A regional education authority is tendering for a desktop robot that teaches programming to pupils aged ten and over. The schools already have drawers full of retired smartphones of mixed makes, each with a 3.5 mm headphone socket. They want a two-wheeled robot that carries such a phone and is driven by the pupil's script on it, so that no second computer is bought. Up to 24 robots run in one room. Pupils fit and remove phones themselves, pick robots up carelessly, and see how the machine works. Teachers have a screwdriver and no workshop.

It is used indoors on dry, smooth tables. This is a middle-priced product: bids are compared on price, but a robot that fails within a school year costs the bidder the next lot. Volume is 100 a year.

The maker is a small producer of teaching kits. It has an assembly bench and a light machine shop, and buys from printing bureaus, sheet-metal and spring shops, moulders, casters, joiners, circuit-board houses and catalogue dealers.

| Item | Target or limit |
|---|---|
| Phone | 58 to 75 mm wide, up to 130 mm tall, about 10 mm thick, up to 160 g |
| Phone's upper third | clear at front and back, for the cameras |
| Footprint, without loose cables | at most 130 x 130 mm |
| Height without phone | at most 180 mm |
| Mass without phone | at most 300 g |
| Speed on a level table, fresh supply | at least 0.1 m/s |
| Supply | 6 V nominal, 1.8 W mean while driving, 2 h of driving |
| Standing with the heaviest phone | no fall on a table tilted 8° in any direction |
| Lifting | the robot can be picked up by its phone |
| Batteries, if any | reached only with a tool |

# The design

**What the phone does to a small robot**

The phone sets the problem. It weighs 160 g and the robot may weigh 300 g, so a large share of the mass sits high up. Loads on the drive are tiny by comparison. I therefore start with balance and let the motors follow.

Two wheels need a third support or a control loop. Balancing on two wheels would depend on the phone's sensors and on scripts written by beginners, so every bug would end in a fall. A ball caster works, but it needs a bracket. A plain skid that trails behind the axle does the same job on a smooth table, so I take that.

**Motors that are also the frame**

0.1 m/s on a 45 mm wheel is 42 rpm. Geared motors would need a frame and a motor driver. A standard continuous-rotation servo has its driver inside, runs at 52 rpm on 6 V, and has a stiff case of 41 x 20 x 40 mm. Two of them base to base make the whole chassis. The wheels are the servo's own 45 mm round horns, bought with the right spline. Speed is π x 45 x 52 / 60 = 122 mm/s.

The torque needed is set by what the wheels can grip. I expect about 0.8 N of pull before the bare nylon rims slip: 0.8 x 0.0225 / 2 = 0.009 N m per wheel. The servo can hold about 0.1 N m and stalls at 0.29. Each wheel puts about 1.3 N on its servo's two ball bearings. Torque is no concern; grip is.

**The stick between the servos**

The skid is a maple stick, 126 x 10 x 2 mm, on edge between the two bases. On edge it is 25 times as stiff as the same stick laid flat. With 1.5 mm foam tape on each side it fills a 5 mm gap, and the same 1.5 mm lets a flat lead of 1.25 mm cores climb past.

Behind the clip it is cut to turn up by 3.4°. Its rear end touches the table 62 mm behind the axle and leans the robot back by 12.7°; a straight stick of this length would give only about 10°. That lean puts the weight behind the axle and lets the phone rest against its cradle. If the robot rocks forward, the front end of the stick catches it.

I estimate the loaded centre of mass at 23 mm behind the axle and 108 mm up. The rear end then carries 4.2 N x 23 / 62 = 1.6 N. Foam alone would creep under that lasting moment. So the stick has a hidden tenon, 25 mm high, that stands between the leaves of the clip described below. The couple there is 1.6 N x 49 mm / 21 mm, about 3.7 N at nose and foot, wood against steel. Bare wood would wear where it slides, so an acetal shoe with a 2 mm sole covers the rear end.

**Holding the servos and the mast**

A bent bracket screwed to the servos would join them, but it is a special part with eight or so fasteners. A 51 mm binder clip without its handles spans both servos and squeezes them through 1 mm foam tape. It costs almost nothing and gives a flat steel leaf at the back for the mast.

The mast is a flat T of 1 mm spring steel. Its 55 mm crossbar stands on the clip's rear eyes and is bonded to the leaf with toughened epoxy. For rough handling I take a 10 N push at the cradle's middle. At the neck, 21 mm wide, that gives 10 x 69.5 / 3.5 = 199 MPa. Mild steel would be close to bending for good; tempered strip yields above 1000 MPa, far from it even if the neck's corners double the stress. How the clip and the bond take that push has to be tested. Laser cutting needs no tool and suits a flat shape.

**Jaws for phones from 58 to 75 mm**

A screw clamp is slow and can be overtightened, and a rubber band covers the screen. I choose two sprung jaws. If each moved alone, a phone could sit off centre and shift the balance sideways. So each slide carries a rack, and one pinion of 14 teeth, module 0.8, makes them move equally.

Each jaw travels 12.5 mm. Shut, the pads are 56.4 mm apart; open, the curled walls leave 79 mm, so a 75 mm phone goes in from the front. One coil spring per jaw gives 5.6 N shut and 8.7 N open. At 58 mm the force is about 5.8 N. With rubber pads at a friction of 0.5 the grip is 2 x 5.8 x 0.5 = 5.8 N, against 2.6 N for the robot hanging from its phone. A ledge on the right jaw takes the phone's weight.

A slide pulled off its guide line can jam. The keel that guides it lies 7.7 mm off the pull and is held over at least 26 mm. It would need a friction of 26 / (2 x 7.7) = 1.7 to lock, and it is greased.

The cradle's two shells, the jaws, the pinion and the control box with its lid are PA12, printed from powder. These shapes are natural mouldings, but at 100 a year a set of moulds would never pay. Printing lets each jaw be one piece with wall, slide and rack. The cradle's shells and the jaws are lacquered.

**From headphone socket to wheels**

Radio pairing with 24 robots in one room invites the wrong phone driving the wrong robot, and old phones differ. Every phone can play a sound. The control board squares the headphone signal and deals the pulses out to the two servos. The audio lead is 300 mm long; a socket at the phone's top edge needs at most about 260.

Four AAA cells give 6 V. Two running servos and the board take about 0.3 A, which is 1.8 W. A resettable fuse and a slide switch on the board protect and stop both servos.

Cells and board lie side by side in a flat box behind the cradle, 16 mm deep with its lid. A box low on the mast would gain a degree or two of stability to the rear and none forward, but would need its own mount. Here the cradle's two screws draw box, mast and both shells together, and two pegs locate them.

**Putting it together**

The stick is taped between the servos with a lead up each side of the tenon, then come the outer tapes, the clip and the shoe. The mast is a separate bench job: cell holder and board go into the box; steel strip, cradle back, pinion and jaws follow. Each spring is already held on a pin in its slide, so nothing jumps out before the front shell closes. The mast is bonded on, then wheels, cells and lid are fitted. The servo sockets are left unplugged for the class to connect. Two lid screws open the box for new cells; two more screws open the cradle.

**Check against the brief**

- Phone size: met, 58 to 75 mm within 12.5 mm of travel per jaw; the pads, 5.7 to 11.1 mm in front of the cradle, meet a 10 mm edge.
- Upper third clear: met for phones at least 65 x 1.5 = 98 mm tall; the buyer must say if any are shorter. The cradle ends 65 mm above the phone's lower edge, and the upper third of a 130 mm phone starts at 87.
- Footprint: met, about 107 mm over the wheel screws and 126 mm from the stick's front to the end of the shoe, both under 130.
- Height: met, 158 mm of 180.
- Mass: met by estimate. The parts add up to about 265 g; the limit is 300.
- Speed: met, 0.12 m/s on fresh cells against 0.1. It falls to 0.10 at 4.8 V.
- Supply: 6 V met; 1.8 W and 2 h to be tested. Two hours take 0.6 Ah from AAA cells.
- Tilt: the weakest direction is forward. The axle is 23 mm away, and 23 / 108 gives 12°, where 8° is asked, before the robot rocks onto the stick's front end. On the rear diagonal the edge of support is 39 x 50 / √(50² + 62²) = 24.5 mm away, which gives 13°. Met by estimate, to be tested.
- Lifting by the phone: 5.8 N of grip against 2.6 N; to be tested with slippery cases.
- Batteries: met, behind a lid with two screws.
- Price: not costed; parts and bench time must be priced before the bid.
- A school year's use: not shown. Servos, jaws, shoe and tapes need a life test, and the whole robot a drop test.
- Repair with a screwdriver: met for wheels, jaws and board, missed for the servos, taped under the clip with its bonded mast. The servos must be screwed on instead.
- Seeing how it works: met for servos, leads and wheels, in plain view; board, rack and pinion show once box and cradle are opened.

Weak spots remain. A press of about 1 N in the middle of the screen tips the robot back, so a pupil must steady it for a firm tap. A toppled robot can drop off the table with its glass phone. That is why the stick reaches so far back: touching down at 50 mm with the same lean, it would let the robot tip at about 0.7 N, and at 62 mm the limit is 0.7 x 39 / 27 = 1 N. The footprint leaves little more, so the class guide must have pupils hold the robot whenever they tap. The danger stays open: the buyer must allow a longer stick. Bare nylon rims may slip on dusty tables; rubber tyres, not in the model yet, would grip better. Pulling one jaw open with the cradle held takes an estimated 25 N with friction, which is stiff for a ten-year-old and needs a trial in class; if it fails, softer springs must go in and the grip be reckoned anew.

design.py (build123d, millimetres) builds the pieces and their assembly, and ends with product, the parts list, where each made piece names the folder of its shop programs. Its other words: bodies: what moves as one, the first standing still; joins: how the copies of a body hold; joints: a tree, each at 0 in the pose drawn; stops: copies that meet at the end of a range; couples: gears, screws, belts and cables; rolls: how it runs on the floor; springs: their two ends; cables: drawn only; order: each copy with the way it comes from, and how far; show: about six seconds of the product at work; along: threaded on before the wire is fixed; carries: the load of its use; yearly: how many are made in a year; spec: the ratings, loads, sizes and flows of such a product; drives: what moves each axis; tools: tool points with their payload. Part 1 of 2:

FILE: design.py
"""Two continuous-rotation servos on a skid, carrying a phone cradle."""

from math import acos, asin, atan2, cos, degrees, hypot, pi, radians, sin, sqrt, tan

from build123d import *


DRAFT = 0.6
UP = (Align.CENTER, Align.CENTER, Align.MIN)

# Bought servo: z runs from the base along the output shaft, x from the shaft toward the motor
CASE_L, CASE_W, CASE_H, CASE_R = 41, 20, 40, 1.2
SHAFT_FROM_END = 10
CASE_X = CASE_L / 2 - SHAFT_FROM_END
SEAM_ZS, SEAM, GASKET_W, GASKET_INSET = (7.9, 29), 0.6, 0.9, 0.05
SCREW_INSET, CASE_SCREW, HEAD_RECESS_R, HEAD_RECESS_H = 2.3, (2, 32), 2.15, 2.4
CORNERS = [(CASE_X + i * (CASE_L / 2 - SCREW_INSET), j * (CASE_W / 2 - SCREW_INSET)) for i in (-1, 1) for j in (-1, 1)]
SLOPE_X, SLOPE_DROP = 23, 4.8
LABEL_X0, LABEL_X1, LABEL_W, LABEL_DEPTH = 8.5, 29.5, 15, 0.15
EAR_SPAN, EAR_W, EAR_Z, EAR_T = 55.8, 18, 29.8, 2.4
EAR_HOLE, EAR_SLOT, EAR_PITCH = 4.3, 2.6, (48, 10)  # standard servo mounting pattern
GUSSET_T, GUSSET_H, EAR_STUB = 1.2, 1.6, 1.8
COLLAR_D, COLLAR_H = 13, 1.3
LEAD_Z, GROMMET = 6, (1.2, 7.6, 3.2)
SPLINE_D, SPLINE_ROOT, SPLINE_TEETH, SPLINE_Z, SHAFT_TOP = 5.9, 5.4, 25, 42.6, 47  # standard 25-tooth servo spline
SHAFT_D, SHAFT_Z, SHAFT_PILOT, SHAFT_PILOT_L = 6, 34, 2.3, 10

# Bought wheel: the servo's large round horn
WHEEL_D, WHEEL_T, HUB_D, HUB_H, SPLINE_DEPTH = 45, 2.4, 9, 2.5, 3.4
WHEEL_HOLE_D, WHEEL_HOLE_R, WHEEL_HOLES = 1.6, 19.5, 8
WHEEL_DIMPLE_D, WHEEL_DIMPLE_R = 4, 11.5
WHEEL_Z = SHAFT_TOP - SPLINE_DEPTH

# Chassis: the origin lies midway along the axle
SKID_L, SKID_H, SKID_T, SKID_DROP = 125.7, 10, 2, 4.2
SKID_TAPE_L, SKID_TAPE_T, SKID_TAPE_Y = 14, 1.5, -2.5
SERVO_X = SKID_T / 2 + SKID_TAPE_T
TAPE_T, TAPE_L, TAPE_H, TAPE_Z, LEAD_GAP = 1, 59, 21, 10, 12
TAPE_CORNER, TAPE_NOTCH = 0.6, 3.2
TAPE_Y = CASE_W / 2
SKID_REACH, SKID_RISE, SKID_BEND = 63.7, 2.63, 20  # centre of the skid's rear end, and where the skid turns up to it; it touches down 62 behind the axle
SKID_FRONT, SKID_TURN = SKID_REACH - SKID_L + SKID_H, atan2(SKID_RISE, SKID_REACH - SKID_BEND)
GLIDE_T, GLIDE_L, GLIDE_CHEEK, GLIDE_TOP, GLIDE_CORNER = 2, 8, 1.5, 2.5, 1
PEG_X, PEG_D, PEG_HOLE, PEG_HEAD_D = -4, 2.8, 3, 4.2
LEAN = degrees(asin(((WHEEL_D - SKID_H) / 2 - GLIDE_T) / hypot(SKID_REACH, SKID_DROP - SKID_RISE)) - atan2(SKID_DROP - SKID_RISE, SKID_REACH))

# Bought clip: a 51 mm binder clip without its handles. Its eyes stand on the skid, and its leaves hold the skid's tenon
CLIP_W, CLIP_T, CLIP_R, CLIP_H, CLIP_CURL, CLIP_TAIL = 51, 0.4, 1.6, 34.7, 285, 0.6
CLIP_SPINE, CLIP_CREASE = [(5.8, 3.4), (2.9, 2.5), (0, 3.4)], 0.8  # the hollow back: its creases from the middle, and their depth under the corners
CLIP_Z = SKID_H / 2 - SKID_DROP + CLIP_R + CLIP_T
CLIP_GRIP = TAPE_Y + TAPE_T - 0.2
CLIP_GAP_TOP, CLIP_GAP_LOW, CLIP_GAP_H = (11.6, 13.8), (8.6, 11.6), 2.2
TENON_TOP, TENON_R, TENON_PLAY = 30, 2, 0.1  # from the skid's middle line
TENON_REAR = CLIP_GRIP - TENON_PLAY
TENON_FRONT, NOSE_Y = TENON_R - TENON_REAR, TENON_TOP - TENON_R

# Stem: y runs up from the axle; the crossbar stands on the eyes of the clip's rear leaf
STEM_T, BAR_W, BAR_Y1, NECK_W, BLADE_W, BLADE_Y0, CRADLE_Y = 1, 55, 32, 21, 26, 64.5, 101.5
BAR_Y0 = CLIP_Z + sqrt((CLIP_R + CLIP_T) ** 2 - (CLIP_R - STEM_T) ** 2)
BLADE_Y1 = CRADLE_Y + 37
DOWELS, DOWEL_D, DOWEL_L, DOWEL_HOLE, DOWEL_SLOT = [(0, -15), (0, 15)], 3, 2, 3.3, 1  # the cradle's pegs locate it on the stem, and the control box behind it

# Cradle: y is up, z runs forward from its back
CRADLE_W, CRADLE_SIDE, CRADLE_H, CRADLE_T, CRADLE_CORNER, CRADLE_EDGE = 41, 61, 76, 10, 3, 3.5
PANEL_W, PANEL_SIDE, PANEL_H, PANEL_RISE = 29.6, 51, 60.4, 0.6
BACK_T, RIM, SKIN, RIB, LIP_H, LIP_XS, LIP_PLAY = 3.6, 2, 1.6, 1, 1, (4.5, 13), 0.2
ROOM_X = CRADLE_W / 2 - RIM
CRADLE_SCREWS, CRADLE_SCREW_L = [(0, -33.7), (0, 33.7)], 13  # they draw control box, stem and both shells together
SCREW_D, BOSS_D, PILOT_D, PILOT_L, CLEARANCE_D = 2.2, 4.8, 1.75, 5.45, 2.4  # thread-forming screws
SLIDE_H, SLIDE_T = 57, 2.5
SLIDE_PLAY, JAW_TRAVEL = 0.2, 12.5  # shut, 56.4 between the pads; open, 79 between the noses; for phones 58 to 75 wide
SLIDE_Z = BACK_T + SLIDE_PLAY
SLIDE_MID, SLIDE_TOP = SLIDE_Z + SLIDE_T / 2, SLIDE_Z + SLIDE_T
RAIL_YS, LUG_Y, LUG, EDGE_PLAY = (17.5, 26), 22.5, (2.5, 4, 1.7), 0.3
KEEL_Y, KEEL_W, KEEL_RAIL = 7.7, 1.6, 1.2
RACK_MODULE, JAW_PINION_TEETH, PRESSURE_ANGLE, RACK_ADDENDUM, THINNING = 0.8, 14, 20, 0.8, 0.12  # stub racks clear the small pinion's roots
JOURNAL_D, JOURNAL_L, JOURNAL_PLAY = 5, 1.5, 0.3
RACK_Y, ARM_Y = RACK_MODULE * JAW_PINION_TEETH / 2, 19.5
SPRING_Y, SPRING_X, SPRING_L, SPRING_D, SPRING_WIRE, WINDOW_PLAY = 12.4, -17.7, 32, 5, 0.5, 0.4
PIN_D, PIN_L, PIN_HOLE, PIN_BOSS = 2, 36, 1.9, 4.2

# Jaw: a thin wall that rises from the slide, curls inward and ends in an arch; a slot parts its tongue from its rim
JAW_X, JAW_WALL, JAW_R, JAW_CURL_Z, JAW_CURL = 38, 2.4, 33, 10, 50
JAW_FOOT, JAW_HEEL, JAW_COVE, JAW_EDGE = 6, 2, 2, 0.5
ARCH_Z, ARCH, TONGUE, TONGUE_GAP = 14.5, (29.3, 16.5), (21.2, 11), 1.5  # half axes
GRIP_RIBS, GRIP_RIB_R, GRIP_RIB_H = [(12, 38), (17, 34), (22, 26)], 0.8, 0.45  # angle round the curl, length
SWELLING = [(29.1, 19, 12, 4), (30.1, 18.8, 14.6, 5), (32.6, 17.8, 17.4, 6.6), (36.4, 16, 20.4, 8.8)]  # x, z and half axes, from its crest into the wall
PAD_T, PAD_H, PAD_W, PAD_SUNK, PAD_PLAY = 1.5, 19, 5.4, 0.6, 0.15
PAD_X, PAD_Z = SWELLING[0][0] + PAD_SUNK, SWELLING[0][1]
LEDGE, LEDGE_T, LEDGE_R = [(36.5, 5.3), (34, 5.3), (25.2, 13.2), (25.2, 18), (36.5, 18)], 1.6, 2

# Control box: it hides behind the cradle; y is up from the cradle's middle, z rearward from the stem
BOX_W, BOX_L, BOX_Y, BOX_H, BOX_WALL, BOX_R = 76, 56.4, -3.1, 14.6, 1.2, 2.5
BOX_PLAY, EAR_H, EAR_D = 0.2, 3.5, 6
LID_T, LID_LIP, LID_SCREWS, LID_BOSS_D = 1.4, 1.2, [(7.5, -33.9), (-7.5, 27.7)], 7
INSERT_D, INSERT_L, LID_SCREW_D, LID_SCREW_L, LID_HOLE = 3.5, 4, 2.5, 6, 2.9  # M2.5 heat-set insert

# Bought holder for four cells side by side
CELL_D, CELL_L, CELL_PITCH = 10.3, 44.3, 11.4  # IEC LR03
CELL_XS = [CELL_PITCH * (k - 1.5) for k in range(4)]
HOLDER_W, HOLDER_L, HOLDER_H, HOLDER_FLOOR, HOLDER_END, DIVIDER, DIVIDER_H = 48, 52, 12.5, 1, 1.4, 0.8, 6
HOLDER_AT = (HOLDER_W / 2 + BOX_PLAY + BOX_WALL - BOX_W / 2, BOX_Y + BOX_L / 2 - BOX_WALL - BOX_PLAY - HOLDER_L / 2)
BAY_L, CELL_Z = HOLDER_L - 2 * HOLDER_END, HOLDER_FLOOR + CELL_D / 2
CONTACT_T, CONTACT_D, EYELET_D, EYELET_HEAD_D, COIL_WIRE = 0.3, 7, 2, 3.5, 0.5
COIL_L = BAY_L - CELL_L - 2 * CONTACT_T - COIL_WIRE

# Control board, the places on it, and the windows over them
BOARD_W, BOARD_YS, BOARD_T, BOARD_AT, BOARD_Z = 24, (-30.2, 21), 1.6, (24.4, 2.5), 5.6
BOARD_NOTCH = (-1.5, -22)  # inner corner of the bay for the battery plug
BOARD_HOLES, BOARD_RESTS = [(7.5, -17.5), (7.5, 17.5)], [(-10.5, 19.5), (-10.5, -20), (0.5, -28.5), (10.5, -28.5)]
BATTERY_PINS = [(7.7, -24.75), (7.7, -27.25)]  # plus and minus of the JST XH header
BATTERY_Y = (BATTERY_PINS[0][1] + BATTERY_PINS[1][1]) / 2
AUDIO_PADS = [(-9.8, 1.2), (-9.8, -1.2)]  # tip, sleeve
SWITCH_AT, TRIMMER_AT, LAMPS, HEADERS = (-5.5, 18), (7.5, 10.8), [(8.2, 0.6), (8.2, -1.8)], [(4.6, -8.5), (8.6, -8.5)]
SWITCH_WINDOW, TRIMMER_WINDOW, LAMP_WINDOW = (10.5, 4), 2.5, 2
SCOOP_X, SCOOP_W, SCOOP_L, SCOOP_R, SCOOP_DEPTH, SCOOP_WALL = 19.9, 14.4, 13, 3, 3.8, 0.9  # its floor lies level with the switch's body
PLUG_D, PLUG_L, PLUG_AT, AUDIO_LEAD_D, SQUEEZE = 6.5, 16, (-14, -3), 2.4, 0.4
AUDIO_X, COIL_XS, FORK_T = 14.2, (-34, 6), 1.2  # where the audio lead leaves the box, and where forks hold its loop on the lid
BATTERY_PLUG, BATTERY_PLUG_Z, PLUG_FLANGE = (5.9, 6, 5.5), 0.8, 2.5  # JST XHP-2 in its header

# Leads
CORE_D, SOCKET, SOCKET_PITCH = 1.25, (7.9, 14, 2.6), 2.54  # three-way servo socket
LEAD_X = (SKID_T + SKID_TAPE_T) / 2  # between the skid and a servo's base
WIRE_D = 1.2


def level(z):
    return Plane.XY.offset(z)


def drafted(sketch, z0, z1, angle=DRAFT):
    """The sketch extruded from z0 to z1, narrowing as it goes."""
    solids = []
    for face in sketch.faces():
        with BuildPart() as prism:
            extrude(Pos(0, 0, z0) * face, z1 - z0, dir=(0, 0, 1))
            walls = prism.faces().filter_by(lambda f: abs(f.normal_at().Z) < 0.01)
            draft(walls, Plane((0, 0, z0), z_dir=(0, 0, z1 - z0)), angle)
        solids.append(prism.part)
    return solids


def rounded(corners):
    """A polygon whose corners are given as x, y and radius."""
    with BuildSketch() as outline:
        Polygon(*[(x, y) for x, y, _ in corners], align=None)
        for x, y, r in corners:
            fillet(outline.vertices().sort_by_distance((x, y, 0))[0], r)
    return outline.sketch


def polar(r, angle):
    return r * cos(angle), r * sin(angle)


def teeth(module, count):
    """Involute spur gear with a tooth on +x, thinned for backlash."""
    alpha = radians(PRESSURE_ANGLE)
    base, root, tip = module * count / 2 * cos(alpha), module * (count / 2 - 1.25), module * (count / 2 + 1)
    radii = (base, base + 0.4 * (tip - base), tip)
    halves = [(pi / 2 - THINNING / module) / count + tan(alpha) - alpha - tan(acos(base / r)) + acos(base / r) for r in radii]
    pitch = 2 * pi / count
    with BuildLine() as tooth:
        for side in (-1, 1):
            ThreePointArc(*[polar(r, side * half) for r, half in zip(radii, halves)])
            Line(polar(root, side * halves[0]), polar(base, side * halves[0]))
        Line(polar(tip, -halves[2]), polar(tip, halves[2]))
        Line(polar(root, halves[0]), polar(root, pitch - halves[0]))
    with BuildSketch() as gear:
        make_face([Rot(0, 0, degrees(k * pitch)) * edge for k in range(count) for edge in tooth.edges()])
    return gear.sketch


def spline():
    step = 2 * pi / SPLINE_TEETH
    flanks = [(SPLINE_ROOT, -0.4), (SPLINE_D, -0.1), (SPLINE_D, 0.1), (SPLINE_ROOT, 0.4)]
    with BuildSketch() as outline:
        Polygon(*[polar(d / 2, (k + part) * step) for k in range(SPLINE_TEETH) for d, part in flanks], align=None)
    return outline.sketch


def case_outline(inset=0):
    with BuildSketch() as outline:
        with Locations((CASE_X, 0)):
            RectangleRounded(CASE_L - 2 * inset, CASE_W - 2 * inset, max(CASE_R - inset, 0.3))
    return outline.sketch


def seat(d, z0, z1, lead=0.3):
    """Half section of a round seat with its mouth and lead-in at z0."""
    way = 1 if z1 > z0 else -1
    with BuildSketch(Plane.XZ) as section:
        Polygon((0, z0), (d / 2 + lead, z0), (d / 2, z0 + way * lead), (d / 2, z1), (0, z1), align=None)
    return section.sketch


def roof(drop, x0, x1):
    """Side view of all that lies above the servo's roof, lowered by drop."""
    fall = SLOPE_DROP / (CASE_L - SHAFT_FROM_END - SLOPE_X)
    knee = SLOPE_X - drop / 4
    with BuildSketch(Plane.XZ) as side:
        Polygon((x0, CASE_H - drop), (knee, CASE_H - drop), (x1, CASE_H - drop - (x1 - knee) * fall), (x1, CASE_H + 5), (x0, CASE_H + 5), align=None)
    return side.sketch


def gasket_outline():
    with BuildSketch() as outline:
        add(case_outline(GASKET_INSET))
        add(case_outline(GASKET_INSET + GASKET_W), mode=Mode.SUBTRACT)
    return outline.sketch


def make_servo_case():
    """The outside of the three shells, with the lead's grommet."""
    with BuildPart() as case:
        extrude(case_outline(), CASE_H)
        extrude(roof(0, -CASE_L, CASE_L), CASE_W, both=True, mode=Mode.SUBTRACT)
        fillet(case.edges().filter_by(lambda e: e.bounding_box().min.Z > EAR_Z and not (abs(e.center().Y) < 1 and abs(e.center().X - SLOPE_X) < 1)), 0.6)
        fillet(case.edges().group_by(Axis.Z)[0], 0.7)
        # Label field and shaft collar
        extrude(roof(LABEL_DEPTH, LABEL_X0, LABEL_X1), LABEL_W / 2, both=True, mode=Mode.SUBTRACT)
        with Locations((0, 0, CASE_H)):
            Cylinder(COLLAR_D / 2, COLLAR_H, align=UP)
        fillet(case.edges().group_by(Axis.Z)[-1], 0.4)
        with Locations((0, 0, SHAFT_Z)):
            Cylinder(SHAFT_D / 2 + 0.03, CASE_H, align=UP, mode=Mode.SUBTRACT)
        # Ear with open-sided holes and a gusset; the one toward the floor is cut back to a stub
        with BuildSketch(level(EAR_Z)) as ears, Locations((CASE_X, 0)):
            RectangleRounded(EAR_SPAN, EAR_W, 1)
            with GridLocations(*EAR_PITCH, 2, 2):
                Circle(EAR_HOLE / 2, mode=Mode.SUBTRACT)
            with GridLocations(EAR_SPAN, EAR_PITCH[1], 2, 2):
                Rectangle(EAR_SPAN - EAR_PITCH[0], EAR_SLOT, mode=Mode.SUBTRACT)
            fillet(ears.vertices().filter_by(lambda v: abs(v.X - CASE_X) > EAR_SPAN / 2 - 0.01 and abs(v.Y) < EAR_W / 2 - 1.1), 0.5)
            with Locations((-CASE_L / 2, 0)):
                Rectangle(EAR_SPAN / 2, CASE_W, align=(Align.MAX, Align.CENTER), mode=Mode.SUBTRACT)
                RectangleRounded(2 * EAR_STUB, EAR_W, 0.5)
        extrude(amount=EAR_T)
        with BuildSketch(Plane.XZ), Locations((CASE_X, EAR_Z + EAR_T)):
            Polygon((CASE_L / 2 - 0.5, 0), (EAR_SPAN / 2 - 1, 0), (CASE_L / 2 - 0.5, GUSSET_H), align=None)
        extrude(amount=GUSSET_T / 2, both=True)
        # The two seams
        with BuildSketch(*[level(z) for z in SEAM_ZS]):
            add(case_outline(-1))
            add(case_outline(GASKET_INSET + GASKET_W), mode=Mode.SUBTRACT)
        extrude(amount=SEAM / 2, both=True, mode=Mode.SUBTRACT)
        # Screw holes, with open recesses for the heads
        with BuildSketch(), Locations((CASE_X, 0)), GridLocations(CASE_L, CASE_W, 2, 2):
            RectangleRounded(2 * (SCREW_INSET + HEAD_RECESS_R), 2 * (SCREW_INSET + HEAD_RECESS_R), HEAD_RECESS_R)
        extrude(amount=HEAD_RECESS_H, mode=Mode.SUBTRACT)
        with Locations(*CORNERS):
            Cylinder(CASE_SCREW[0] / 2, HEAD_RECESS_H + CASE_SCREW[1], align=UP, mode=Mode.SUBTRACT)
        # Grommet round the lead
        with Locations((-SHAFT_FROM_END, 0, LEAD_Z)):
            Box(*GROMMET, align=(Align.MAX, Align.CENTER, Align.CENTER))
        with BuildSketch(Plane.YZ.offset(-SHAFT_FROM_END)), Locations((0, LEAD_Z)):
            SlotOverall(3 * CORE_D, CORE_D)
        extrude(amount=-GROMMET[0], mode=Mode.SUBTRACT)
    return case.part


def make_case_gasket():
    with BuildPart() as gasket:
        extrude(gasket_outline(), SEAM / 2, both=True)
    return gasket.part


def make_servo_output():
    with BuildPart() as output:
        with Locations((0, 0, SHAFT_Z + 0.05)):
            Cylinder(SHAFT_D / 2, SPLINE_Z - SHAFT_Z - 0.05, align=UP)
        add(drafted(spline(), SPLINE_Z, SHAFT_TOP))
        with Locations((0, 0, SHAFT_TOP)):
            Hole(SHAFT_PILOT / 2, SHAFT_PILOT_L)
    return output.part


def make_wheel():
    r, face = WHEEL_D / 2, HUB_H + WHEEL_T
    with BuildPart() as wheel:
        with BuildSketch(Plane.XZ) as section:
            Polygon((0, 0), (HUB_D / 2 - 0.4, 0), (HUB_D / 2 - 0.4, 0.8), (HUB_D / 2, 0.8), (HUB_D / 2, HUB_H), (r, HUB_H), (r, face),
                    (HUB_D / 2, face), (HUB_D / 2 - 0.1, face + 1), (HUB_D / 2 - 1.2, face + 1), (HUB_D / 2 - 1.3, face), (0, face), align=None)
            fillet(section.vertices().group_by(Axis.X)[-1], 0.4)
        revolve()
        add(drafted(spline(), 0, SPLINE_DEPTH), mode=Mode.SUBTRACT)
        Cone(SPLINE_D / 2 + 0.15, SPLINE_ROOT / 2 - 0.05, 0.45, align=UP, mode=Mode.SUBTRACT)
        Cylinder(1.55, face, align=UP, mode=Mode.SUBTRACT)
        with PolarLocations(WHEEL_HOLE_R, WHEEL_HOLES):
            Cylinder(WHEEL_HOLE_D / 2, face, align=UP, mode=Mode.SUBTRACT)
        with PolarLocations(WHEEL_DIMPLE_R, 4, 45):
            Cylinder(WHEEL_DIMPLE_D / 2, HUB_H + 0.2, align=UP, mode=Mode.SUBTRACT)
    return wheel.part


def pan_screw(d, length, head, height, point, tip):
    with BuildPart() as screw:
        with BuildSketch(Plane.XZ) as section:
            Polygon((0, -length), (tip / 2, -length), (d / 2, point - length), (d / 2, 0), (head / 2, 0), (head / 2, height), (0, height), align=None)
            fillet(section.vertices().group_by(Axis.Y)[-1].sort_by(Axis.X)[-1], 0.42 * height)
        revolve()
        with BuildSketch(level(height)):
            Rectangle(d, 0.22 * d)
            Rectangle(0.22 * d, d)
        extrude(amount=-0.6 * height, mode=Mode.SUBTRACT)
    return screw.part


def tapping_screw(d, length):
    return pan_screw(d, length, 1.9 * d, 0.83 * d, 0.8 * d, 0.2 * d)


def make_lid_screw():
    return pan_screw(LID_SCREW_D, LID_SCREW_L, 5, 2.1, 0.3, 1.9)


def ring(d, bore, length):
    """It hangs from z = 0."""
    with BuildPart() as part:
        with BuildSketch():
            Circle(d / 2)
            Circle(bore / 2, mode=Mode.SUBTRACT)
        extrude(amount=-length)
    return part.part


def make_skid():
    """Its tenon rises between the servos: the nose bears on the clip's front leaf above the tape, and the foot on the rear leaf."""
    corners = [(TENON_FRONT, SKID_H / 2), (TENON_FRONT, NOSE_Y - TENON_R), (TENON_REAR, TENON_TOP), (TENON_REAR, SKID_H / 2)]
    r, bend = SKID_H / 2, SKID_H / 2 * tan(SKID_TURN / 2)
    under, tip, over, peg = [(SKID_REACH + u, SKID_RISE + v) for u, v in (polar(r, SKID_TURN - pi / 2), polar(r, SKID_TURN), polar(r, SKID_TURN + pi / 2), polar(PEG_X, SKID_TURN))]
    with BuildPart() as skid:
        with BuildSketch() as outline:
            with BuildLine():
                Line(over, (SKID_BEND - bend, r))
                Line((SKID_BEND - bend, r), (SKID_FRONT, r))
                ThreePointArc((SKID_FRONT, r), (SKID_FRONT - r, 0), (SKID_FRONT, -r))
                Line((SKID_FRONT, -r), (SKID_BEND + bend, -r))
                Line((SKID_BEND + bend, -r), under)
                ThreePointArc(under, tip, over)
            make_face()
            with Locations((TENON_FRONT, 0)):
                Rectangle(TENON_REAR - TENON_FRONT, TENON_TOP, align=Align.MIN)
            with Locations((TENON_FRONT, NOSE_Y)):
                Circle(TENON_R)
            fillet([outline.vertices().sort_by_distance((x, y, 0))[0] for x, y in corners], TENON_R)
            with Locations(peg):
                Circle(PEG_HOLE / 2, mode=Mode.SUBTRACT)
        extrude(amount=SKID_T)
    return skid.part


def glide_outline():
    with BuildSketch() as outline:
        SlotCenterPoint((-GLIDE_L, 0), (0, 0), SKID_H + 2 * GLIDE_T)
        with Locations((-GLIDE_L, GLIDE_TOP)):
            Rectangle(SKID_L, 2 * SKID_H, align=(Align.MIN, Align.MAX), mode=Mode.INTERSECT)
        fillet(outline.vertices().group_by(Axis.X)[0], GLIDE_CORNER)
    return outline.sketch


def glide(peg_length):
    """A shoe round the skid's rear end, whose centre is the origin: a cheek with a peg, and a rim that bears on the wood."""
    with BuildPart() as shoe:
        extrude(level(-GLIDE_CHEEK) * glide_outline(), SKID_T + 2 * GLIDE_CHEEK)
        with BuildSketch():
            SlotCenterPoint((-GLIDE_L, 0), (0, 0), SKID_H)
        extrude(amount=SKID_T + GLIDE_CHEEK, mode=Mode.SUBTRACT)
        with Locations((PEG_X, 0)):
            Cylinder(PEG_D / 2, peg_length, align=UP)
    return shoe.part


def make_skid_glide():
    """With a phone aboard it bears 1.6 N and drags 0.2 N, while the wheels pull 0.8 N."""
    with BuildPart() as shoe:
        add(glide(SKID_T))
        with Locations((PEG_X, 0, SKID_T)):
            Cylinder(PEG_HEAD_D / 2, GLIDE_CHEEK * (PEG_D / PEG_HEAD_D) ** 2, align=UP)
    return shoe.part


def tape(length, width, thickness):
    with BuildPart() as pad:
        with BuildSketch():
            RectangleRounded(length, width, TAPE_CORNER)
        extrude(amount=thickness)
    return pad.part


def make_skid_tape():
    return tape(SKID_TAPE_L, SKID_H, SKID_TAPE_T)


def make_front_tape():
    """Bridges both servos, and is notched over the skid."""
    with BuildPart() as pad:
        add(tape(TAPE_L, TAPE_H, TAPE_T))
        with BuildSketch(), Locations((0, -TAPE_H / 2)):
            RectangleRounded(TAPE_NOTCH, TAPE_NOTCH, TAPE_CORNER)
        extrude(amount=TAPE_T, mode=Mode.SUBTRACT)
    return pad.part


def make_rear_tape():
    """One on each servo; the leads climb between the two."""
    return tape((TAPE_L - LEAD_GAP) / 2, TAPE_H, TAPE_T)


def clip_line():
    """Middle of the strip, from the tip of one eye over the hollow back to the tip of the other."""
    r, y = CLIP_R + CLIP_T / 2, CLIP_GRIP + CLIP_T / 2
    half = [(y, 0), (y, CLIP_H), *[(u, CLIP_H - depth) for u, depth in CLIP_SPINE]]
    corners = half + [(-u, v) for u, v in half[-2::-1]]
    with BuildLine() as line:
        FilletPolyline(*corners, radius=[r, *[CLIP_CREASE] * (len(corners) - 4), r])
        for side in (1, -1):
            eye = JernArc((side * y, 0), (0, -1), r, side * CLIP_CURL)
            Line(eye @ 1, eye @ 1 + (eye % 1) * CLIP_TAIL)
    return line.line


def strip(middle, thickness):
    """Section of a strip whose middle follows the line."""
    with BuildSketch() as section:
        trace(middle, thickness)
    return section.sketch


def make_clip():
    with BuildPart() as clip:
        extrude(Plane.YZ * strip(clip_line(), CLIP_T), CLIP_W / 2, both=True)
        # Slanted gaps between the three eyes of each leaf
        with BuildSketch(Plane.XZ):
            Polygon((CLIP_GAP_LOW[0], -CLIP_GAP_H), (CLIP_GAP_LOW[1], -CLIP_GAP_H), (CLIP_GAP_TOP[1], CLIP_GAP_H), (CLIP_GAP_TOP[0], CLIP_GAP_H), align=None)
            mirror(about=Plane.YZ)
        extrude(amount=CLIP_W, both=True, mode=Mode.SUBTRACT)
    return clip.part


def make_stem():
    right = [(BAR_W / 2, BAR_Y0, 3), (BAR_W / 2, BAR_Y1, 3), (NECK_W / 2, BAR_Y1, 0.6), (NECK_W / 2, BLADE_Y0, 0.6), (BLADE_W / 2, BLADE_Y0, 1.8), (BLADE_W / 2, BLADE_Y1, 8)]
    with BuildPart() as stem:
        extrude(rounded(right + [(-x, y, r) for x, y, r in reversed(right)]), STEM_T)
        with Locations((0, CRADLE_Y)):
            with Locations(*CRADLE_SCREWS):
                Hole(CLEARANCE_D / 2 + 0.1)
            with Locations(*DOWELS):
                Hole(DOWEL_HOLE / 2 + 0.05)
    return stem.part


def lozenge(width, side, height, corner, inset=0):
    """Straight sides between two arched ends."""
    rise = (height - side) / 2
    radius = (width**2 / 4 + rise**2) / (2 * rise)
    with BuildSketch() as outline:
        x, y = width / 2 - inset, height / 2 - radius + ((radius - inset) ** 2 - (width / 2 - inset) ** 2) ** 0.5
        with BuildLine():
            for way in (1, -1):
                Line((way * x, -way * y), (way * x, way * y))
                ThreePointArc((way * x, way * y), (0, way * (height / 2 - inset)), (-way * x, way * y))
        make_face()
        fillet(outline.vertices(), corner - inset)
    return outline.sketch


def cradle_outline(inset=0):
    return lozenge(CRADLE_W, CRADLE_SIDE, CRADLE_H, CRADLE_CORNER + 1.5, inset)


def cradle_lip(play=0):
    """The inner half of the rim, on either side of each screw."""
    with BuildSketch() as lip:
        add(cradle_outline(RIM / 2 + LIP_PLAY / 2 - play))
        add(cradle_outline(RIM), mode=Mode.SUBTRACT)
        Rectangle(2 * (LIP_XS[1] + play), CRADLE_H, mode=Mode.INTERSECT)
        Rectangle(2 * (LIP_XS[0] - play), CRADLE_H, mode=Mode.SUBTRACT)
    return lip.sketch


def spring_places(x):
    return [(x, SPRING_Y), (-x, -SPRING_Y)]


def spring_seats(z0, z1):
    """A pad on the rim behind each spring, from z0 to its lead-in at z1."""
    lead = WINDOW_PLAY + 0.1
    knee = z1 + (lead if z0 > z1 else -lead)
    with BuildPart() as seats:
        with BuildSketch(Plane.XZ.offset(-SPRING_Y)):
            Polygon((-ROOM_X - 0.4, z0), (SPRING_X, z0), (SPRING_X, knee), (SPRING_X - lead, z1), (-ROOM_X - 0.4, z1), align=None)
        seat_pad = extrude(amount=SPRING_D / 2 - 0.4, both=True)
        add(seat_pad, rotation=(0, 0, 180))
    return seats.part


def make_cradle_back():
    with BuildPart() as back:
        extrude(cradle_outline(), BACK_T)
        fillet(back.edges().group_by(Axis.Z)[0], 1)
        extrude(level(SKIN) * cradle_outline(RIM), BACK_T, mode=Mode.SUBTRACT)
        extrude(level(BACK_T) * cradle_lip(), LIP_H)
        # Greased rails under the slides, a pair of them for each keel, the pinion's bearing and the screws' bosses
        with BuildSketch(level(SKIN)):
            with Locations(*[(0, side * y) for side in (-1, 1) for y in RAIL_YS]):
                Rectangle(CRADLE_W - RIM, RIB)
            with GridLocations(0, 2 * KEEL_Y, 1, 2), GridLocations(0, KEEL_W + 2 * SLIDE_PLAY + KEEL_RAIL, 1, 2):
                Rectangle(CRADLE_W - RIM, KEEL_RAIL)
            Circle((JOURNAL_D + JOURNAL_PLAY) / 2 + RIB)
            with Locations(*CRADLE_SCREWS):
                Circle(EAR_D / 2)
        extrude(amount=BACK_T - SKIN)
        revolve(seat(JOURNAL_D + JOURNAL_PLAY, BACK_T, SKIN, 0.2), mode=Mode.SUBTRACT)
        with Locations(*CRADLE_SCREWS):
            Hole(CLEARANCE_D / 2)
        # Each keel comes in through a notch in the rim, and ends against the rim on the far side
        with Locations((-CRADLE_W / 2, KEEL_Y, SKIN), (CRADLE_W / 2, -KEEL_Y, SKIN)):
            Box(2 * RIM + 1, KEEL_W + 2 * SLIDE_PLAY, BACK_T - SKIN, align=UP, mode=Mode.SUBTRACT)
        # A bed and a seat for each spring
        with BuildSketch(level(SKIN)), Locations(*spring_places(0)):
            Rectangle(CRADLE_W - RIM, RIB)
        extrude(amount=SLIDE_MID - SPRING_D / 2 - SLIDE_PLAY - SKIN)
        add(spring_seats(SKIN, BACK_T))
        # Pegs through the stem
        with BuildSketch(), Locations(*DOWELS):
            Circle(DOWEL_D / 2)
        extrude(amount=-DOWEL_L)
        chamfer(back.edges().group_by(Axis.Z)[0], 0.4)
    return back.part


def cradle_shell(inset, ceiling, edge):
    with BuildPart() as shell:
        extrude(level(BACK_T) * cradle_outline(inset), ceiling - BACK_T)
        fillet(shell.edges().group_by(Axis.Z)[-1], edge)
    return shell.part


def make_cradle_front():
    ceiling, slide_top = CRADLE_T - SKIN - 0.2, SLIDE_TOP + SLIDE_PLAY
    with BuildPart() as front:
        add(cradle_shell(0, CRADLE_T, CRADLE_EDGE))
        extrude(level(CRADLE_T) * lozenge(PANEL_W, PANEL_SIDE, PANEL_H, CRADLE_CORNER), PANEL_RISE, taper=20)
        add(cradle_shell(RIM, ceiling, CRADLE_EDGE - RIM), mode=Mode.SUBTRACT)
        extrude(level(BACK_T) * cradle_lip(LIP_PLAY), LIP_H + LIP_PLAY, mode=Mode.SUBTRACT)
        # Walls along both edges of the slides, and the screw bosses
        with BuildSketch(level(BACK_T)):
            with GridLocations(0, SLIDE_H + 2 * EDGE_PLAY + SKIN, 1, 2):
                Rectangle(2 * ROOM_X - 1, SKIN)
            with Locations(*CRADLE_SCREWS):
                Circle(BOSS_D / 2)
                Rectangle(RIB, BOSS_D + 2)
        extrude(amount=ceiling + 0.1 - BACK_T)
        with Locations(*CRADLE_SCREWS):
            Cylinder(PILOT_D / 2, BACK_T + PILOT_L, align=UP, mode=Mode.SUBTRACT)
        # Rails over the slides, and the pinion's bearing
        with BuildSketch(level(slide_top)):
            with Locations(*[(0, side * y) for side in (-1, 1) for y in (KEEL_Y, *RAIL_YS)]):
                Rectangle(CRADLE_W - RIM - 1, RIB)
            Circle((JOURNAL_D + JOURNAL_PLAY) / 2 + RIB)
        extrude(amount=ceiling - slide_top)
        revolve(seat(JOURNAL_D + JOURNAL_PLAY, slide_top, ceiling, 0.2), mode=Mode.SUBTRACT)
        # A bed and a seat for each spring
        with BuildSketch(level(ceiling)), Locations(*spring_places(0)):
            Rectangle(2 * ROOM_X, RIB)
        extrude(amount=SLIDE_MID + SPRING_D / 2 + SLIDE_PLAY - ceiling)
        add(spring_seats(ceiling, slide_top))
        # A slot in each side for the slide
        with GridLocations(CRADLE_W, 0, 2, 1):
            Box(4 * RIM, SLIDE_H + 2 * EDGE_PLAY, slide_top, align=UP, mode=Mode.SUBTRACT)
    return front.part


def slide():
    """The left slide, shut: its arm carries the rack and has a window for the spring. The right one is the same, turned half round."""
    pitch, lean = pi * RACK_MODULE, tan(radians(PRESSURE_ANGLE)) * RACK_MODULE
    root, tip, half = RACK_Y + 1.25 * RACK_MODULE, RACK_Y - RACK_ADDENDUM * RACK_MODULE, pitch / 4 - THINNING / 2
    flanks = [(-half - 1.25 * lean, root), (-half + RACK_ADDENDUM * lean, tip), (half - RACK_ADDENDUM * lean, tip), (half + 1.25 * lean, root)]
    rack = [((k + 0.5) * pitch + x, y) for k in range(-2, 7) for x, y in flanks]
    outer, inner, notch = JAW_FOOT - JAW_X, -SLIDE_PLAY, -ROOM_X - EDGE_PLAY
    with BuildPart() as part:
        with BuildSketch(level(SLIDE_Z)):
            Polygon((outer, -SLIDE_H / 2), (inner, -SLIDE_H / 2), (inner, -ARM_Y - 2 * EDGE_PLAY), (notch, -ARM_Y - 2 * EDGE_PLAY), (notch, root), *rack,
                    (ROOM_X, root), (ROOM_X, ARM_Y), (inner, ARM_Y), (inner, SLIDE_H / 2), (outer, SLIDE_H / 2), align=None)
            with Locations((SPRING_X - WINDOW_PLAY, SPRING_Y)):
                Rectangle(SPRING_L + WINDOW_PLAY, SPRING_D + WINDOW_PLAY, align=(Align.MIN, Align.CENTER), mode=Mode.SUBTRACT)
        extrude(amount=SLIDE_T)
        with BuildSketch(level(SLIDE_Z)):
            # Lugs that meet the cradle's rim when the jaw is wide open
            with Locations((JAW_TRAVEL - ROOM_X + LUG[0] / 2, 0)), GridLocations(0, 2 * LUG_Y, 1, 2):
                Rectangle(*LUG[:2])
            # Keel from the wall to the arm's end: 7.7 off the pull, it is guided over 26 to 39
            with Locations((ROOM_X, KEEL_Y)):
                Rectangle(ROOM_X + JAW_X - JAW_WALL, KEEL_W, align=(Align.MAX, Align.CENTER))
        extrude(amount=-LUG[2])
        # Boss for the spring's pin
        with Locations((ROOM_X, SPRING_Y, SLIDE_MID)):
            Box(ROOM_X - SPRING_X - SPRING_L, PIN_BOSS, PIN_BOSS, align=(Align.MAX, Align.CENTER, Align.CENTER))
            Cylinder(PIN_HOLE / 2, SPRING_L, rotation=(0, 90, 0), mode=Mode.SUBTRACT)
    return part.part


def jaw_section():
    """The right wall as seen from above, with its foot on the slide."""
    foot, inside = JAW_X - JAW_FOOT, JAW_X - JAW_WALL
    with BuildSketch(Plane.XZ) as section:
        with BuildLine():
            FilletPolyline((foot, SLIDE_Z), (JAW_X, SLIDE_Z), (JAW_X, JAW_CURL_Z), radius=JAW_HEEL)
            FilletPolyline((foot, SLIDE_TOP), (inside, SLIDE_TOP), (inside, JAW_CURL_Z), radius=JAW_COVE)
            curls = [CenterArc((JAW_X - JAW_R, JAW_CURL_Z), r, 0, JAW_CURL) for r in (JAW_R, JAW_R - JAW_WALL)]
            Line(curls[0] @ 1, curls[1] @ 1)
            Line((foot, SLIDE_Z), (foot, SLIDE_TOP))
        make_face()
    return section.sketch


def swelling():
    """A low hump inside the tongue, which fades into the wall all round; the pad lies sunk in its crest."""
    with BuildPart() as hump:
        for x, z, *axes in SWELLING:
            with BuildSketch(Plane.YZ.offset(x)), Locations((0, z)):
                Ellipse(*axes)
        loft()
        with Locations((JAW_X - JAW_R, 0, JAW_CURL_Z)):
            Cylinder(JAW_R - JAW_WALL / 2, SLIDE_H, rotation=(90, 0, 0), mode=Mode.INTERSECT)
        with BuildSketch(Plane.YZ.offset(PAD_X)), Locations((0, PAD_Z)):
            SlotOverall(PAD_H + 2 * PAD_PLAY, PAD_W + 2 * PAD_PLAY)
        extrude(amount=-PAD_T, mode=Mode.SUBTRACT)
    return hump.part


def jaw_wall():
    """The right wall; the left is its mirror image."""
    with BuildPart() as wall:
        extrude(jaw_section(), SLIDE_H / 2, both=True)
        with BuildSketch(Plane.YZ):
            Rectangle(2 * ARCH[0], ARCH_Z, align=(Align.CENTER, Align.MIN))
            with Locations((0, ARCH_Z)):
                Ellipse(*ARCH)
        extrude(amount=JAW_X + 1, mode=Mode.INTERSECT)
        fillet(wall.edges().filter_by(GeomType.BSPLINE), JAW_EDGE)
        add(swelling())
        # Slot round the tongue
        with BuildSketch(Plane.YZ), Locations((0, ARCH_Z)):
            Ellipse(*[half + TONGUE_GAP for half in TONGUE])
            Ellipse(*TONGUE, mode=Mode.SUBTRACT)
            Rectangle(SLIDE_H, SLIDE_H, align=(Align.CENTER, Align.MAX), mode=Mode.SUBTRACT)
        extrude(amount=JAW_X + 1, mode=Mode.SUBTRACT)
        for angle, length in GRIP_RIBS:
            x, z = polar(JAW_R + GRIP_RIB_H - GRIP_RIB_R, radians(angle))
            with Locations((JAW_X - JAW_R + x, 0, JAW_CURL_Z + z)):
                Cylinder(GRIP_RIB_R, length, rotation=(90, 0, 0))
    return wall.part


def ledge():
    """The phone's lower edge rests on this."""
    with BuildPart() as shelf:
        with BuildSketch(Plane.XZ.offset(SLIDE_H / 2)) as outline:
            Polygon(*LEDGE, align=None)
            fillet(outline.vertices().group_by(Axis.X)[0], LEDGE_R)
        extrude(amount=-LEDGE_T)
    return shelf.part


def jaw(side):
    """side is -1 on the left and 1 on the right."""
    with BuildPart() as part:
        add(jaw_wall())
        if side < 0:
            mirror(about=Plane.YZ, mode=Mode.REPLACE)
        else:
            add(ledge())
        add(slide(), rotation=(0, 0, 90 + side * 90))
    return part.part


def make_left_jaw():
    return jaw(-1)


def make_right_jaw():
    return jaw(1)


def make_jaw_pad():
    with BuildPart() as pad:
        with BuildSketch():
            SlotOverall(PAD_H, PAD_W)
        extrude(amount=PAD_T)
    return pad.part


def make_jaw_pinion():
    with BuildPart() as pinion:
        extrude(teeth(RACK_MODULE, JAW_PINION_TEETH), SLIDE_T / 2, both=True)
        Cylinder(JOURNAL_D / 2, SLIDE_T + 2 * JOURNAL_L)
        chamfer(pinion.edges().group_by(Axis.Z)[0] + pinion.edges().group_by(Axis.Z)[-1], 0.3)
    return pinion.part


def make_jaw_spring():
    with BuildPart() as spring:
        Cylinder(SPRING_D / 2, SPRING_L, align=UP)
        Cylinder(SPRING_D / 2 - SPRING_WIRE, SPRING_L, align=UP, mode=Mode.SUBTRACT)
    return spring.part


def make_spring_pin():
    """Keeps the squeezed spring in the slide's window while the cradle is put together."""
    with BuildPart() as pin:
        Cylinder(PIN_D / 2, PIN_L, align=UP)
        chamfer(pin.edges().filter_by(GeomType.CIRCLE), 0.3)
    return pin.part


def box_outline(inset=0):
    with BuildSketch() as outline, Locations((0, BOX_Y)):
        RectangleRounded(BOX_W - 2 * inset, BOX_L - 2 * inset, BOX_R - inset)
    return outline.sketch


def ears(places, d):
    """Round-ended ears that reach from the box's upper and lower wall to each place."""
    with BuildSketch() as outline:
        for x, y in places:
            SlotCenterPoint((x, BOX_Y + (y - BOX_Y) * 0.8), (x, y), d)
        add(box_outline(BOX_WALL / 2), mode=Mode.SUBTRACT)
    return outline.sketch


def scoop(grow=0):
    """A fingertip's way to the switch, open through the upper wall."""
    with BuildSketch() as outline, Locations((SCOOP_X, BOX_Y + BOX_L / 2)):
        RectangleRounded(SCOOP_W + 2 * grow, 2 * (SCOOP_L + grow), SCOOP_R + grow)
    return outline.sketch


def make_control_box():
    with BuildPart() as box:
        extrude(box_outline(), BOX_H)
        extrude(ears(CRADLE_SCREWS, EAR_D), EAR_H)
        extrude(level(BOX_H) * ears(LID_SCREWS, LID_BOSS_D), -LID_SCREW_L - BOX_WALL)
        with BuildPart(mode=Mode.SUBTRACT) as room:
            extrude(level(BOX_WALL) * box_outline(BOX_WALL), BOX_H)
            fillet(room.edges().group_by(Axis.Z)[0], BOX_PLAY)
        with Locations(*CRADLE_SCREWS):
            Hole(CLEARANCE_D / 2, BOX_H)
        # A hole for the cradle's lower peg, and a slot for the upper
        with BuildSketch():
            with Locations(DOWELS[0]):
                Circle(DOWEL_HOLE / 2)
            with Locations(DOWELS[1]):
                SlotCenterToCenter(DOWEL_SLOT, DOWEL_HOLE, rotation=90)
        extrude(amount=BOX_WALL, mode=Mode.SUBTRACT)
        with Locations(level(BOX_H)), Locations(*LID_SCREWS):
            Hole(INSERT_D / 2, LID_SCREW_L)
        # Low stops beside and below the cells' holder
        with BuildSketch(level(BOX_WALL)), Locations(HOLDER_AT):
            with Locations((HOLDER_W / 2 + BOX_PLAY, 0)):
                Rectangle(BOX_WALL, HOLDER_L / 2, align=(Align.MIN, Align.CENTER))
            with Locations((0, -HOLDER_L / 2 - BOX_PLAY)):
                Rectangle(HOLDER_W / 2, 2, align=(Align.CENTER, Align.MAX))
        extrude(amount=2)
        # Bosses and rests for the board
        with BuildSketch(level(BOX_WALL)), Locations(BOARD_AT):
            with Locations(*BOARD_HOLES):
                Circle(BOSS_D / 2)
            with Locations(*BOARD_RESTS):
                Circle(RIB + 0.2)
        extrude(amount=BOARD_Z - BOX_WALL)
        with Locations(BOARD_AT), Locations(*BOARD_HOLES):
            Hole(PILOT_D / 2, BOX_H)
        extrude(level(BOX_H) * scoop(SCOOP_WALL + BOX_PLAY), -SCOOP_DEPTH - SCOOP_WALL - BOX_PLAY, mode=Mode.SUBTRACT)
        # A notch grips the audio lead, and the lid closes it
        with Locations((AUDIO_X, BOX_Y - BOX_L / 2, BOX_H)):
            Box(AUDIO_LEAD_D - SQUEEZE, 4 * BOX_WALL, 2 * AUDIO_LEAD_D, mode=Mode.SUBTRACT)
    return box.part


def make_box_lid():
    """Leaves open only the switch, the trimmer, the lamps and the servo headers, all behind the fuse."""
    with BuildPart() as lid:
        with BuildSketch():
            add(box_outline())
            add(ears(LID_SCREWS, LID_BOSS_D))
            with Locations(*LID_SCREWS):
                Circle(LID_HOLE / 2, mode=Mode.SUBTRACT)
            with Locations(BOARD_AT):
                with Locations(((HEADERS[0][0] + HEADERS[1][0]) / 2, HEADERS[0][1] - SOCKET_PITCH)):
                    RectangleRounded(HEADERS[1][0] - HEADERS[0][0] + SOCKET[2] + 0.8, SOCKET[0] + 0.8, 0.4, mode=Mode.SUBTRACT)
                with Locations(TRIMMER_AT):
                    Circle(TRIMMER_WINDOW / 2, mode=Mode.SUBTRACT)
                SlotArc(Edge.make_line(*LAMPS), LAMP_WINDOW, mode=Mode.SUBTRACT)
        extrude(amount=LID_T)
        # Lips that locate it: in both corners over the board, and along the lower wall
        with BuildSketch():
            add(box_outline(BOX_WALL + BOX_PLAY))
            with Locations((0, BOX_Y)):
                Rectangle(BOX_W - 2 * (BOX_WALL + BOX_PLAY + LID_LIP), BOX_L - 2 * (BOX_WALL + BOX_PLAY + LID_LIP), mode=Mode.SUBTRACT)
            with BuildSketch(mode=Mode.INTERSECT):
                with Locations((BOX_W / 2, BOX_Y)), GridLocations(0, BOX_L, 1, 2):
                    Rectangle(BOARD_W, BOARD_W)
                with Locations((-BOX_W / 2, BOX_Y - BOX_L / 2)):
                    Rectangle(HOLDER_W, 2 * (BOX_WALL + BOX_PLAY + LID_LIP))
        extrude(amount=-LID_LIP)
        # Scoop down to the switch
        with BuildSketch():
            add(scoop(SCOOP_WALL))
            add(box_outline(), mode=Mode.INTERSECT)
        extrude(amount=-SCOOP_DEPTH - SCOOP_WALL)
        extrude(level(LID_T) * scoop(), -LID_T - SCOOP_DEPTH, mode=Mode.SUBTRACT)
        with Locations(BOARD_AT), Locations(SWITCH_AT):
            Box(*SWITCH_WINDOW, BOX_H, mode=Mode.SUBTRACT)
        # Forks in which the audio lead and its plug are parked
        for places, d in (([(x, PLUG_AT[1]) for x in COIL_XS], AUDIO_LEAD_D), ([PLUG_AT], PLUG_D)):
            with BuildSketch(level(LID_T)), Locations(*places), GridLocations(d + FORK_T - SQUEEZE, 0, 2, 1):
                Rectangle(FORK_T, 8)
            extrude(amount=d * 0.8)
    return lid.part


def make_cell_holder():
    with BuildPart() as holder:
        with BuildSketch():
            RectangleRounded(HOLDER_W, HOLDER_L, 1.2)
        extrude(amount=HOLDER_H)
        with BuildSketch(level(HOLDER_FLOOR)):
            Rectangle(4 * CELL_PITCH - DIVIDER, BAY_L)
        extrude(amount=HOLDER_H, mode=Mode.SUBTRACT)
        with BuildSketch(level(HOLDER_FLOOR)), GridLocations(CELL_PITCH, 0, 3, 1):
            Rectangle(DIVIDER, CELL_L / 2)
        extrude(amount=DIVIDER_H)
        # An eyelet at either end of each cell; the heads of the links' eyelets lie sunk
        with Locations((0, 0, CELL_Z)), GridLocations(CELL_PITCH, 0, 4, 1):
            Cylinder(EYELET_D / 2, HOLDER_L, rotation=(90, 0, 0), mode=Mode.SUBTRACT)
        for end, xs in ((1, CELL_XS), (-1, CELL_XS[1:-1])):
            with Locations(*[(x, end * HOLDER_L / 2, CELL_Z) for x in xs]):
                Cylinder(EYELET_HEAD_D / 2, 2 * CONTACT_T, rotation=(90, 0, 0), mode=Mode.SUBTRACT)
    return holder.part


def eyelet(length):
    """Its flange takes a spring's last turn or a cell's plus, and its head is rolled over behind the holder's end wall."""
    with BuildPart() as rivet:
        Cylinder(CONTACT_D / 2 - COIL_WIRE, CONTACT_T + COIL_WIRE, align=UP)
        with Locations((0, 0, -length)):
            Cylinder(EYELET_D / 2, length, align=UP)
            Cylinder(EYELET_HEAD_D / 2, CONTACT_T, align=UP)
    return rivet.part


def make_holder_link():
    """Joins one cell's plus to its neighbour's spring."""
    with BuildPart() as link:
        with BuildSketch():
            SlotCenterToCenter(CELL_PITCH, CONTACT_D)
        extrude(amount=CONTACT_T)
        with GridLocations(CELL_PITCH, 0, 2, 1):
            add(eyelet(HOLDER_END))
    return link.part


def make_holder_terminal():
    """Its eyelet passes the end wall, and takes the wire outside."""
    with BuildPart() as terminal:
        Cylinder(CONTACT_D / 2, CONTACT_T, align=UP)
        add(eyelet(HOLDER_END + CONTACT_T))
    return terminal.part


def make_holder_spring():
    """A conical coil, as the cell squeezes it."""
    r = CONTACT_D / 2
    with BuildPart() as coil:
        with BuildSketch(Plane.XZ):
            Polygon((r - COIL_WIRE, 0), (r, 0), (r, COIL_WIRE), (r / 2 + COIL_WIRE, COIL_L), (r / 2, COIL_L), (r - COIL_WIRE, COIL_WIRE), align=None)
        revolve()
    return coil.part


def make_cell():
    with BuildPart() as cell:
        Cylinder(CELL_D / 2, CELL_L - 1.2, align=UP)
        chamfer(cell.edges().filter_by(GeomType.CIRCLE), 0.4)
        Cylinder(1.85, CELL_L, align=UP)
    return cell.part


def control_board_outline():
    with BuildSketch() as outline:
        with Locations((0, sum(BOARD_YS) / 2)):
            Rectangle(BOARD_W, BOARD_YS[1] - BOARD_YS[0])
        with Locations(BOARD_NOTCH):
            Rectangle(BOARD_W, BOARD_W, align=Align.MAX, mode=Mode.SUBTRACT)
        fillet(outline.vertices(), 1)
    return outline.sketch


def make_control_board():
    with BuildPart() as board:
        extrude(control_board_outline(), BOARD_T)
        with Locations(*BOARD_HOLES):
            Cylinder(CLEARANCE_D / 2, BOARD_T, align=UP, mode=Mode.SUBTRACT)
    return board.part


def make_audio_plug():
    """3.5 mm stereo plug, tip toward +z."""
    half = PLUG_L / 2
    with BuildPart() as plug:
        with BuildSketch(Plane.XZ):
            Polygon((0, -half - 8), (1.7, -half - 8), (2.4, -half), (PLUG_D / 2, -half), (PLUG_D / 2, half), (1.75, half), (1.75, half + 9.5),
                    (1.25, half + 10.3), (1.5, half + 12.5), (0.6, half + 14), (0, half + 14), align=None)
        revolve()
    return plug.part

def make_battery_plug():
    """Its flange lies on y = 0, against the header's mouth."""
    width, length, height = BATTERY_PLUG
    with BuildPart() as plug:
        with Locations((0, -PLUG_FLANGE, 0)):
            Box(width, length, height, align=(Align.CENTER, Align.MIN, Align.MIN))
            Box(width + 1.4, PLUG_FLANGE, height, align=(Align.CENTER, Align.MIN, Align.MIN))
        with BuildSketch(Plane.XZ), Locations(*[(y - BATTERY_Y, height / 2) for _, y in BATTERY_PINS]):
            Rectangle(1.6, 2)
        extrude(amount=length, both=True, mode=Mode.SUBTRACT)
    return plug.part


def make_servo_socket():
    """The lead enters at y = 0, and the mouths face +y."""
    width, length, height = SOCKET
    with BuildPart() as socket:
        Box(width, length, height, align=(Align.CENTER, Align.MIN, Align.MIN))
        chamfer(socket.edges().filter_by(Axis.Y).group_by(Axis.Z)[-1], 0.5)
        with Locations((0, length, height / 2)), GridLocations(SOCKET_PITCH, 0, 3, 1):
            Box(1.5, 1, 1.5, mode=Mode.SUBTRACT)
            Box(0.9, 14, 0.9, mode=Mode.SUBTRACT)
        with Locations((0, length / 2, height)), GridLocations(SOCKET_PITCH, 0, 3, 1):
            Box(1.4, 3, 0.6, mode=Mode.SUBTRACT)
    return socket.part


# The chassis leans back until the skid's rear end meets the floor
CHASSIS = Pos(0, 0, WHEEL_D / 2) * Rot(-LEAN, 0, 0)
SERVOS = [CHASSIS * Plane((side * SERVO_X, 0, 0), x_dir=(0, 0, 1), z_dir=(side, 0, 0)).location for side in (1, -1)]
CLIP = CHASSIS * Pos(0, 0, CLIP_Z)
STEM = CHASSIS * Pos(0, CLIP_GRIP + CLIP_T + STEM_T, 0) * Rot(90, 0, 0)
CRADLE = STEM * Pos(0, CRADLE_Y, STEM_T)
BOX = STEM * Pos(0, CRADLE_Y, 0) * Rot(0, 180, 0)
LID = BOX * Pos(0, 0, BOX_H)
HOLDER = BOX * Pos(*HOLDER_AT, BOX_WALL)
BOARD = BOX * Pos(*BOARD_AT, BOARD_Z)
PLUG = LID * Pos(*PLUG_AT, LID_T + PLUG_D / 2) * Rot(-90, 0, 0)
SOCKETS = [Pos(-116, 10.5, 0) * Rot(0, 0, 159), Pos(-72, 101, 0) * Rot(0, 0, -14)]
FLIPPED = Rot(180, 0, 0)


def in_servos(place, part):
    return [servo * place * part for servo in SERVOS]


def on_end(x, end):
    """A place on the holder's upper (1) or lower (-1) end wall, at the height of the cells' axes; z points into the bay."""
    return HOLDER * Pos(x, end * BAY_L / 2, CELL_Z) * Rot(90 * end, 0, 0)


# The cells' minus ends point up and down in turn
MINUS_ENDS = [on_end(x, (-1) ** k) * Pos(0, 0, CONTACT_T) for k, x in enumerate(CELL_XS)]


if __name__ == "__main__":
    gasket, case_screw, cradle_screw, board_screw = make_case_gasket(), tapping_screw(*CASE_SCREW), tapping_screw(SCREW_D, CRADLE_SCREW_L), tapping_screw(SCREW_D, 6.5)
    skid_tape, rear_tape, pad, spring, pin = make_skid_tape(), make_rear_tape(), make_jaw_pad(), make_jaw_spring(), make_spring_pin()
    link, terminal, coil, cell = make_holder_link(), make_holder_terminal(), make_holder_spring(), make_cell()
    insert, lid_screw, socket = ring(INSERT_D, LID_SCREW_D, INSERT_L), make_lid_screw(), make_servo_socket()
    assembly = Compound(children=[
        *in_servos(Pos(), make_servo_case()),  # Servo case
        *in_servos(Pos(), make_servo_output()),  # Servo output
        *[servo * Pos(0, 0, z) * gasket for servo in SERVOS for z in SEAM_ZS],  # Case gasket
        *[servo * Pos(x, y, HEAD_RECESS_H) * FLIPPED * case_screw for servo in SERVOS for x, y in CORNERS],  # Case screw
        *in_servos(Pos(0, 0, WHEEL_Z), make_wheel()),  # Wheel
        *in_servos(Pos(0, 0, WHEEL_Z + HUB_H + WHEEL_T), tapping_screw(2.9, 9.5)),  # Wheel screw
        CHASSIS * Pos(-SKID_T / 2, 0, -SKID_DROP) * Plane.YZ.location * make_skid(),  # Skid-1
        CHASSIS * Pos(-SKID_T / 2, SKID_REACH, SKID_RISE - SKID_DROP) * Rot(degrees(SKID_TURN), 0, 0) * Plane.YZ.location * make_skid_glide(),  # Skid glide-1
        *[CHASSIS * Pos(x, SKID_TAPE_Y, -SKID_DROP) * Plane.YZ.location * skid_tape for x in (SKID_T / 2, -SERVO_X)],  # Skid tape
        CHASSIS * Pos(0, -TAPE_Y, TAPE_Z) * Rot(90, 0, 0) * make_front_tape(),  # Front tape-1
        *[CHASSIS * Pos(side * (TAPE_L + LEAD_GAP) / 4, TAPE_Y, TAPE_Z) * Rot(-90, 0, 0) * rear_tape for side in (1, -1)],  # Rear tape
        CLIP * make_clip(),  # Clip-1
        STEM * make_stem(),  # Stem-1
        CRADLE * make_cradle_back(),  # Cradle back-1
        CRADLE * make_cradle_front(),  # Cradle front-1
        *[BOX * Pos(x, y, EAR_H) * cradle_screw for x, y in CRADLE_SCREWS],  # Cradle screw
        CRADLE * make_left_jaw(),  # Left jaw-1
        CRADLE * make_right_jaw(),  # Right jaw-1
        *[CRADLE * Rot(0, 0, turn) * Pos(PAD_X - PAD_T, 0, PAD_Z) * Plane.YZ.location * pad for turn in (180, 0)],  # Jaw pad
        CRADLE * Pos(0, 0, SLIDE_MID) * Rot(0, 0, 90) * make_jaw_pinion(),  # Jaw pinion-1
        *[CRADLE * Rot(0, 0, turn) * Pos(SPRING_X, SPRING_Y, SLIDE_MID) * Rot(0, 90, 0) * spring for turn in (0, 180)],  # Jaw spring
        *[CRADLE * Rot(0, 0, turn) * Pos(SPRING_X, SPRING_Y, SLIDE_MID) * Rot(0, 90, 0) * pin for turn in (0, 180)],  # Spring pin
        BOX * make_control_box(),  # Control box-1
        HOLDER * make_cell_holder(),  # Cell holder-1
        *[on_end(CELL_XS[k] + CELL_PITCH / 2, (-1) ** k) * link for k in range(3)],  # Holder link
        *[on_end(x, -1) * terminal for x in (CELL_XS[0], CELL_XS[-1])],  # Holder terminal
        *[place * coil for place in MINUS_ENDS],  # Holder spring
        *[place * Pos(0, 0, COIL_L) * cell for place in MINUS_ENDS],  # Cell
        BOARD * make_control_board(),  # Control board-1
        *[BOARD * Pos(x, y, BOARD_T) * board_screw for x, y in BOARD_HOLES],  # Board screw
        BOARD * Pos(BOARD_NOTCH[0], BATTERY_Y, BOARD_T + BATTERY_PLUG_Z) * Rot(0, 0, -90) * make_battery_plug(),  # Battery plug-1
        *[LID * Pos(x, y) * insert for x, y in LID_SCREWS],  # Lid insert
        LID * make_box_lid(),  # Box lid-1
        *[LID * Pos(x, y, LID_T) * lid_screw for x, y in LID_SCREWS],  # Lid screw
        PLUG * make_audio_plug(),  # Audio plug-1
        *[place * socket for place in SOCKETS],  # Servo socket
    ])


def point(place, x, y, z):
    return [round(v, 3) for v in (place * Pos(x, y, z)).position]


def way(place, x, y, z):
    return [round(v, 6) for v in (Location((0, 0, 0), place.orientation) * Pos(x, y, z)).position]


def cable(d, finish, points):
    """A cable on the chassis, heading at each point along the circle through it and its neighbours."""
    legs = [Vector(b) - Vector(a) for a, b in zip(points, points[1:])]
    ways = [(a / a.length**2 + b / b.length**2).normalized() for a, b in zip([legs[0], *legs], [*legs, legs[-1]])]
    return {"d": d, "finish": finish, "through": [["chassis", list(p), list(w)] for p, w in zip(points, ways)]}
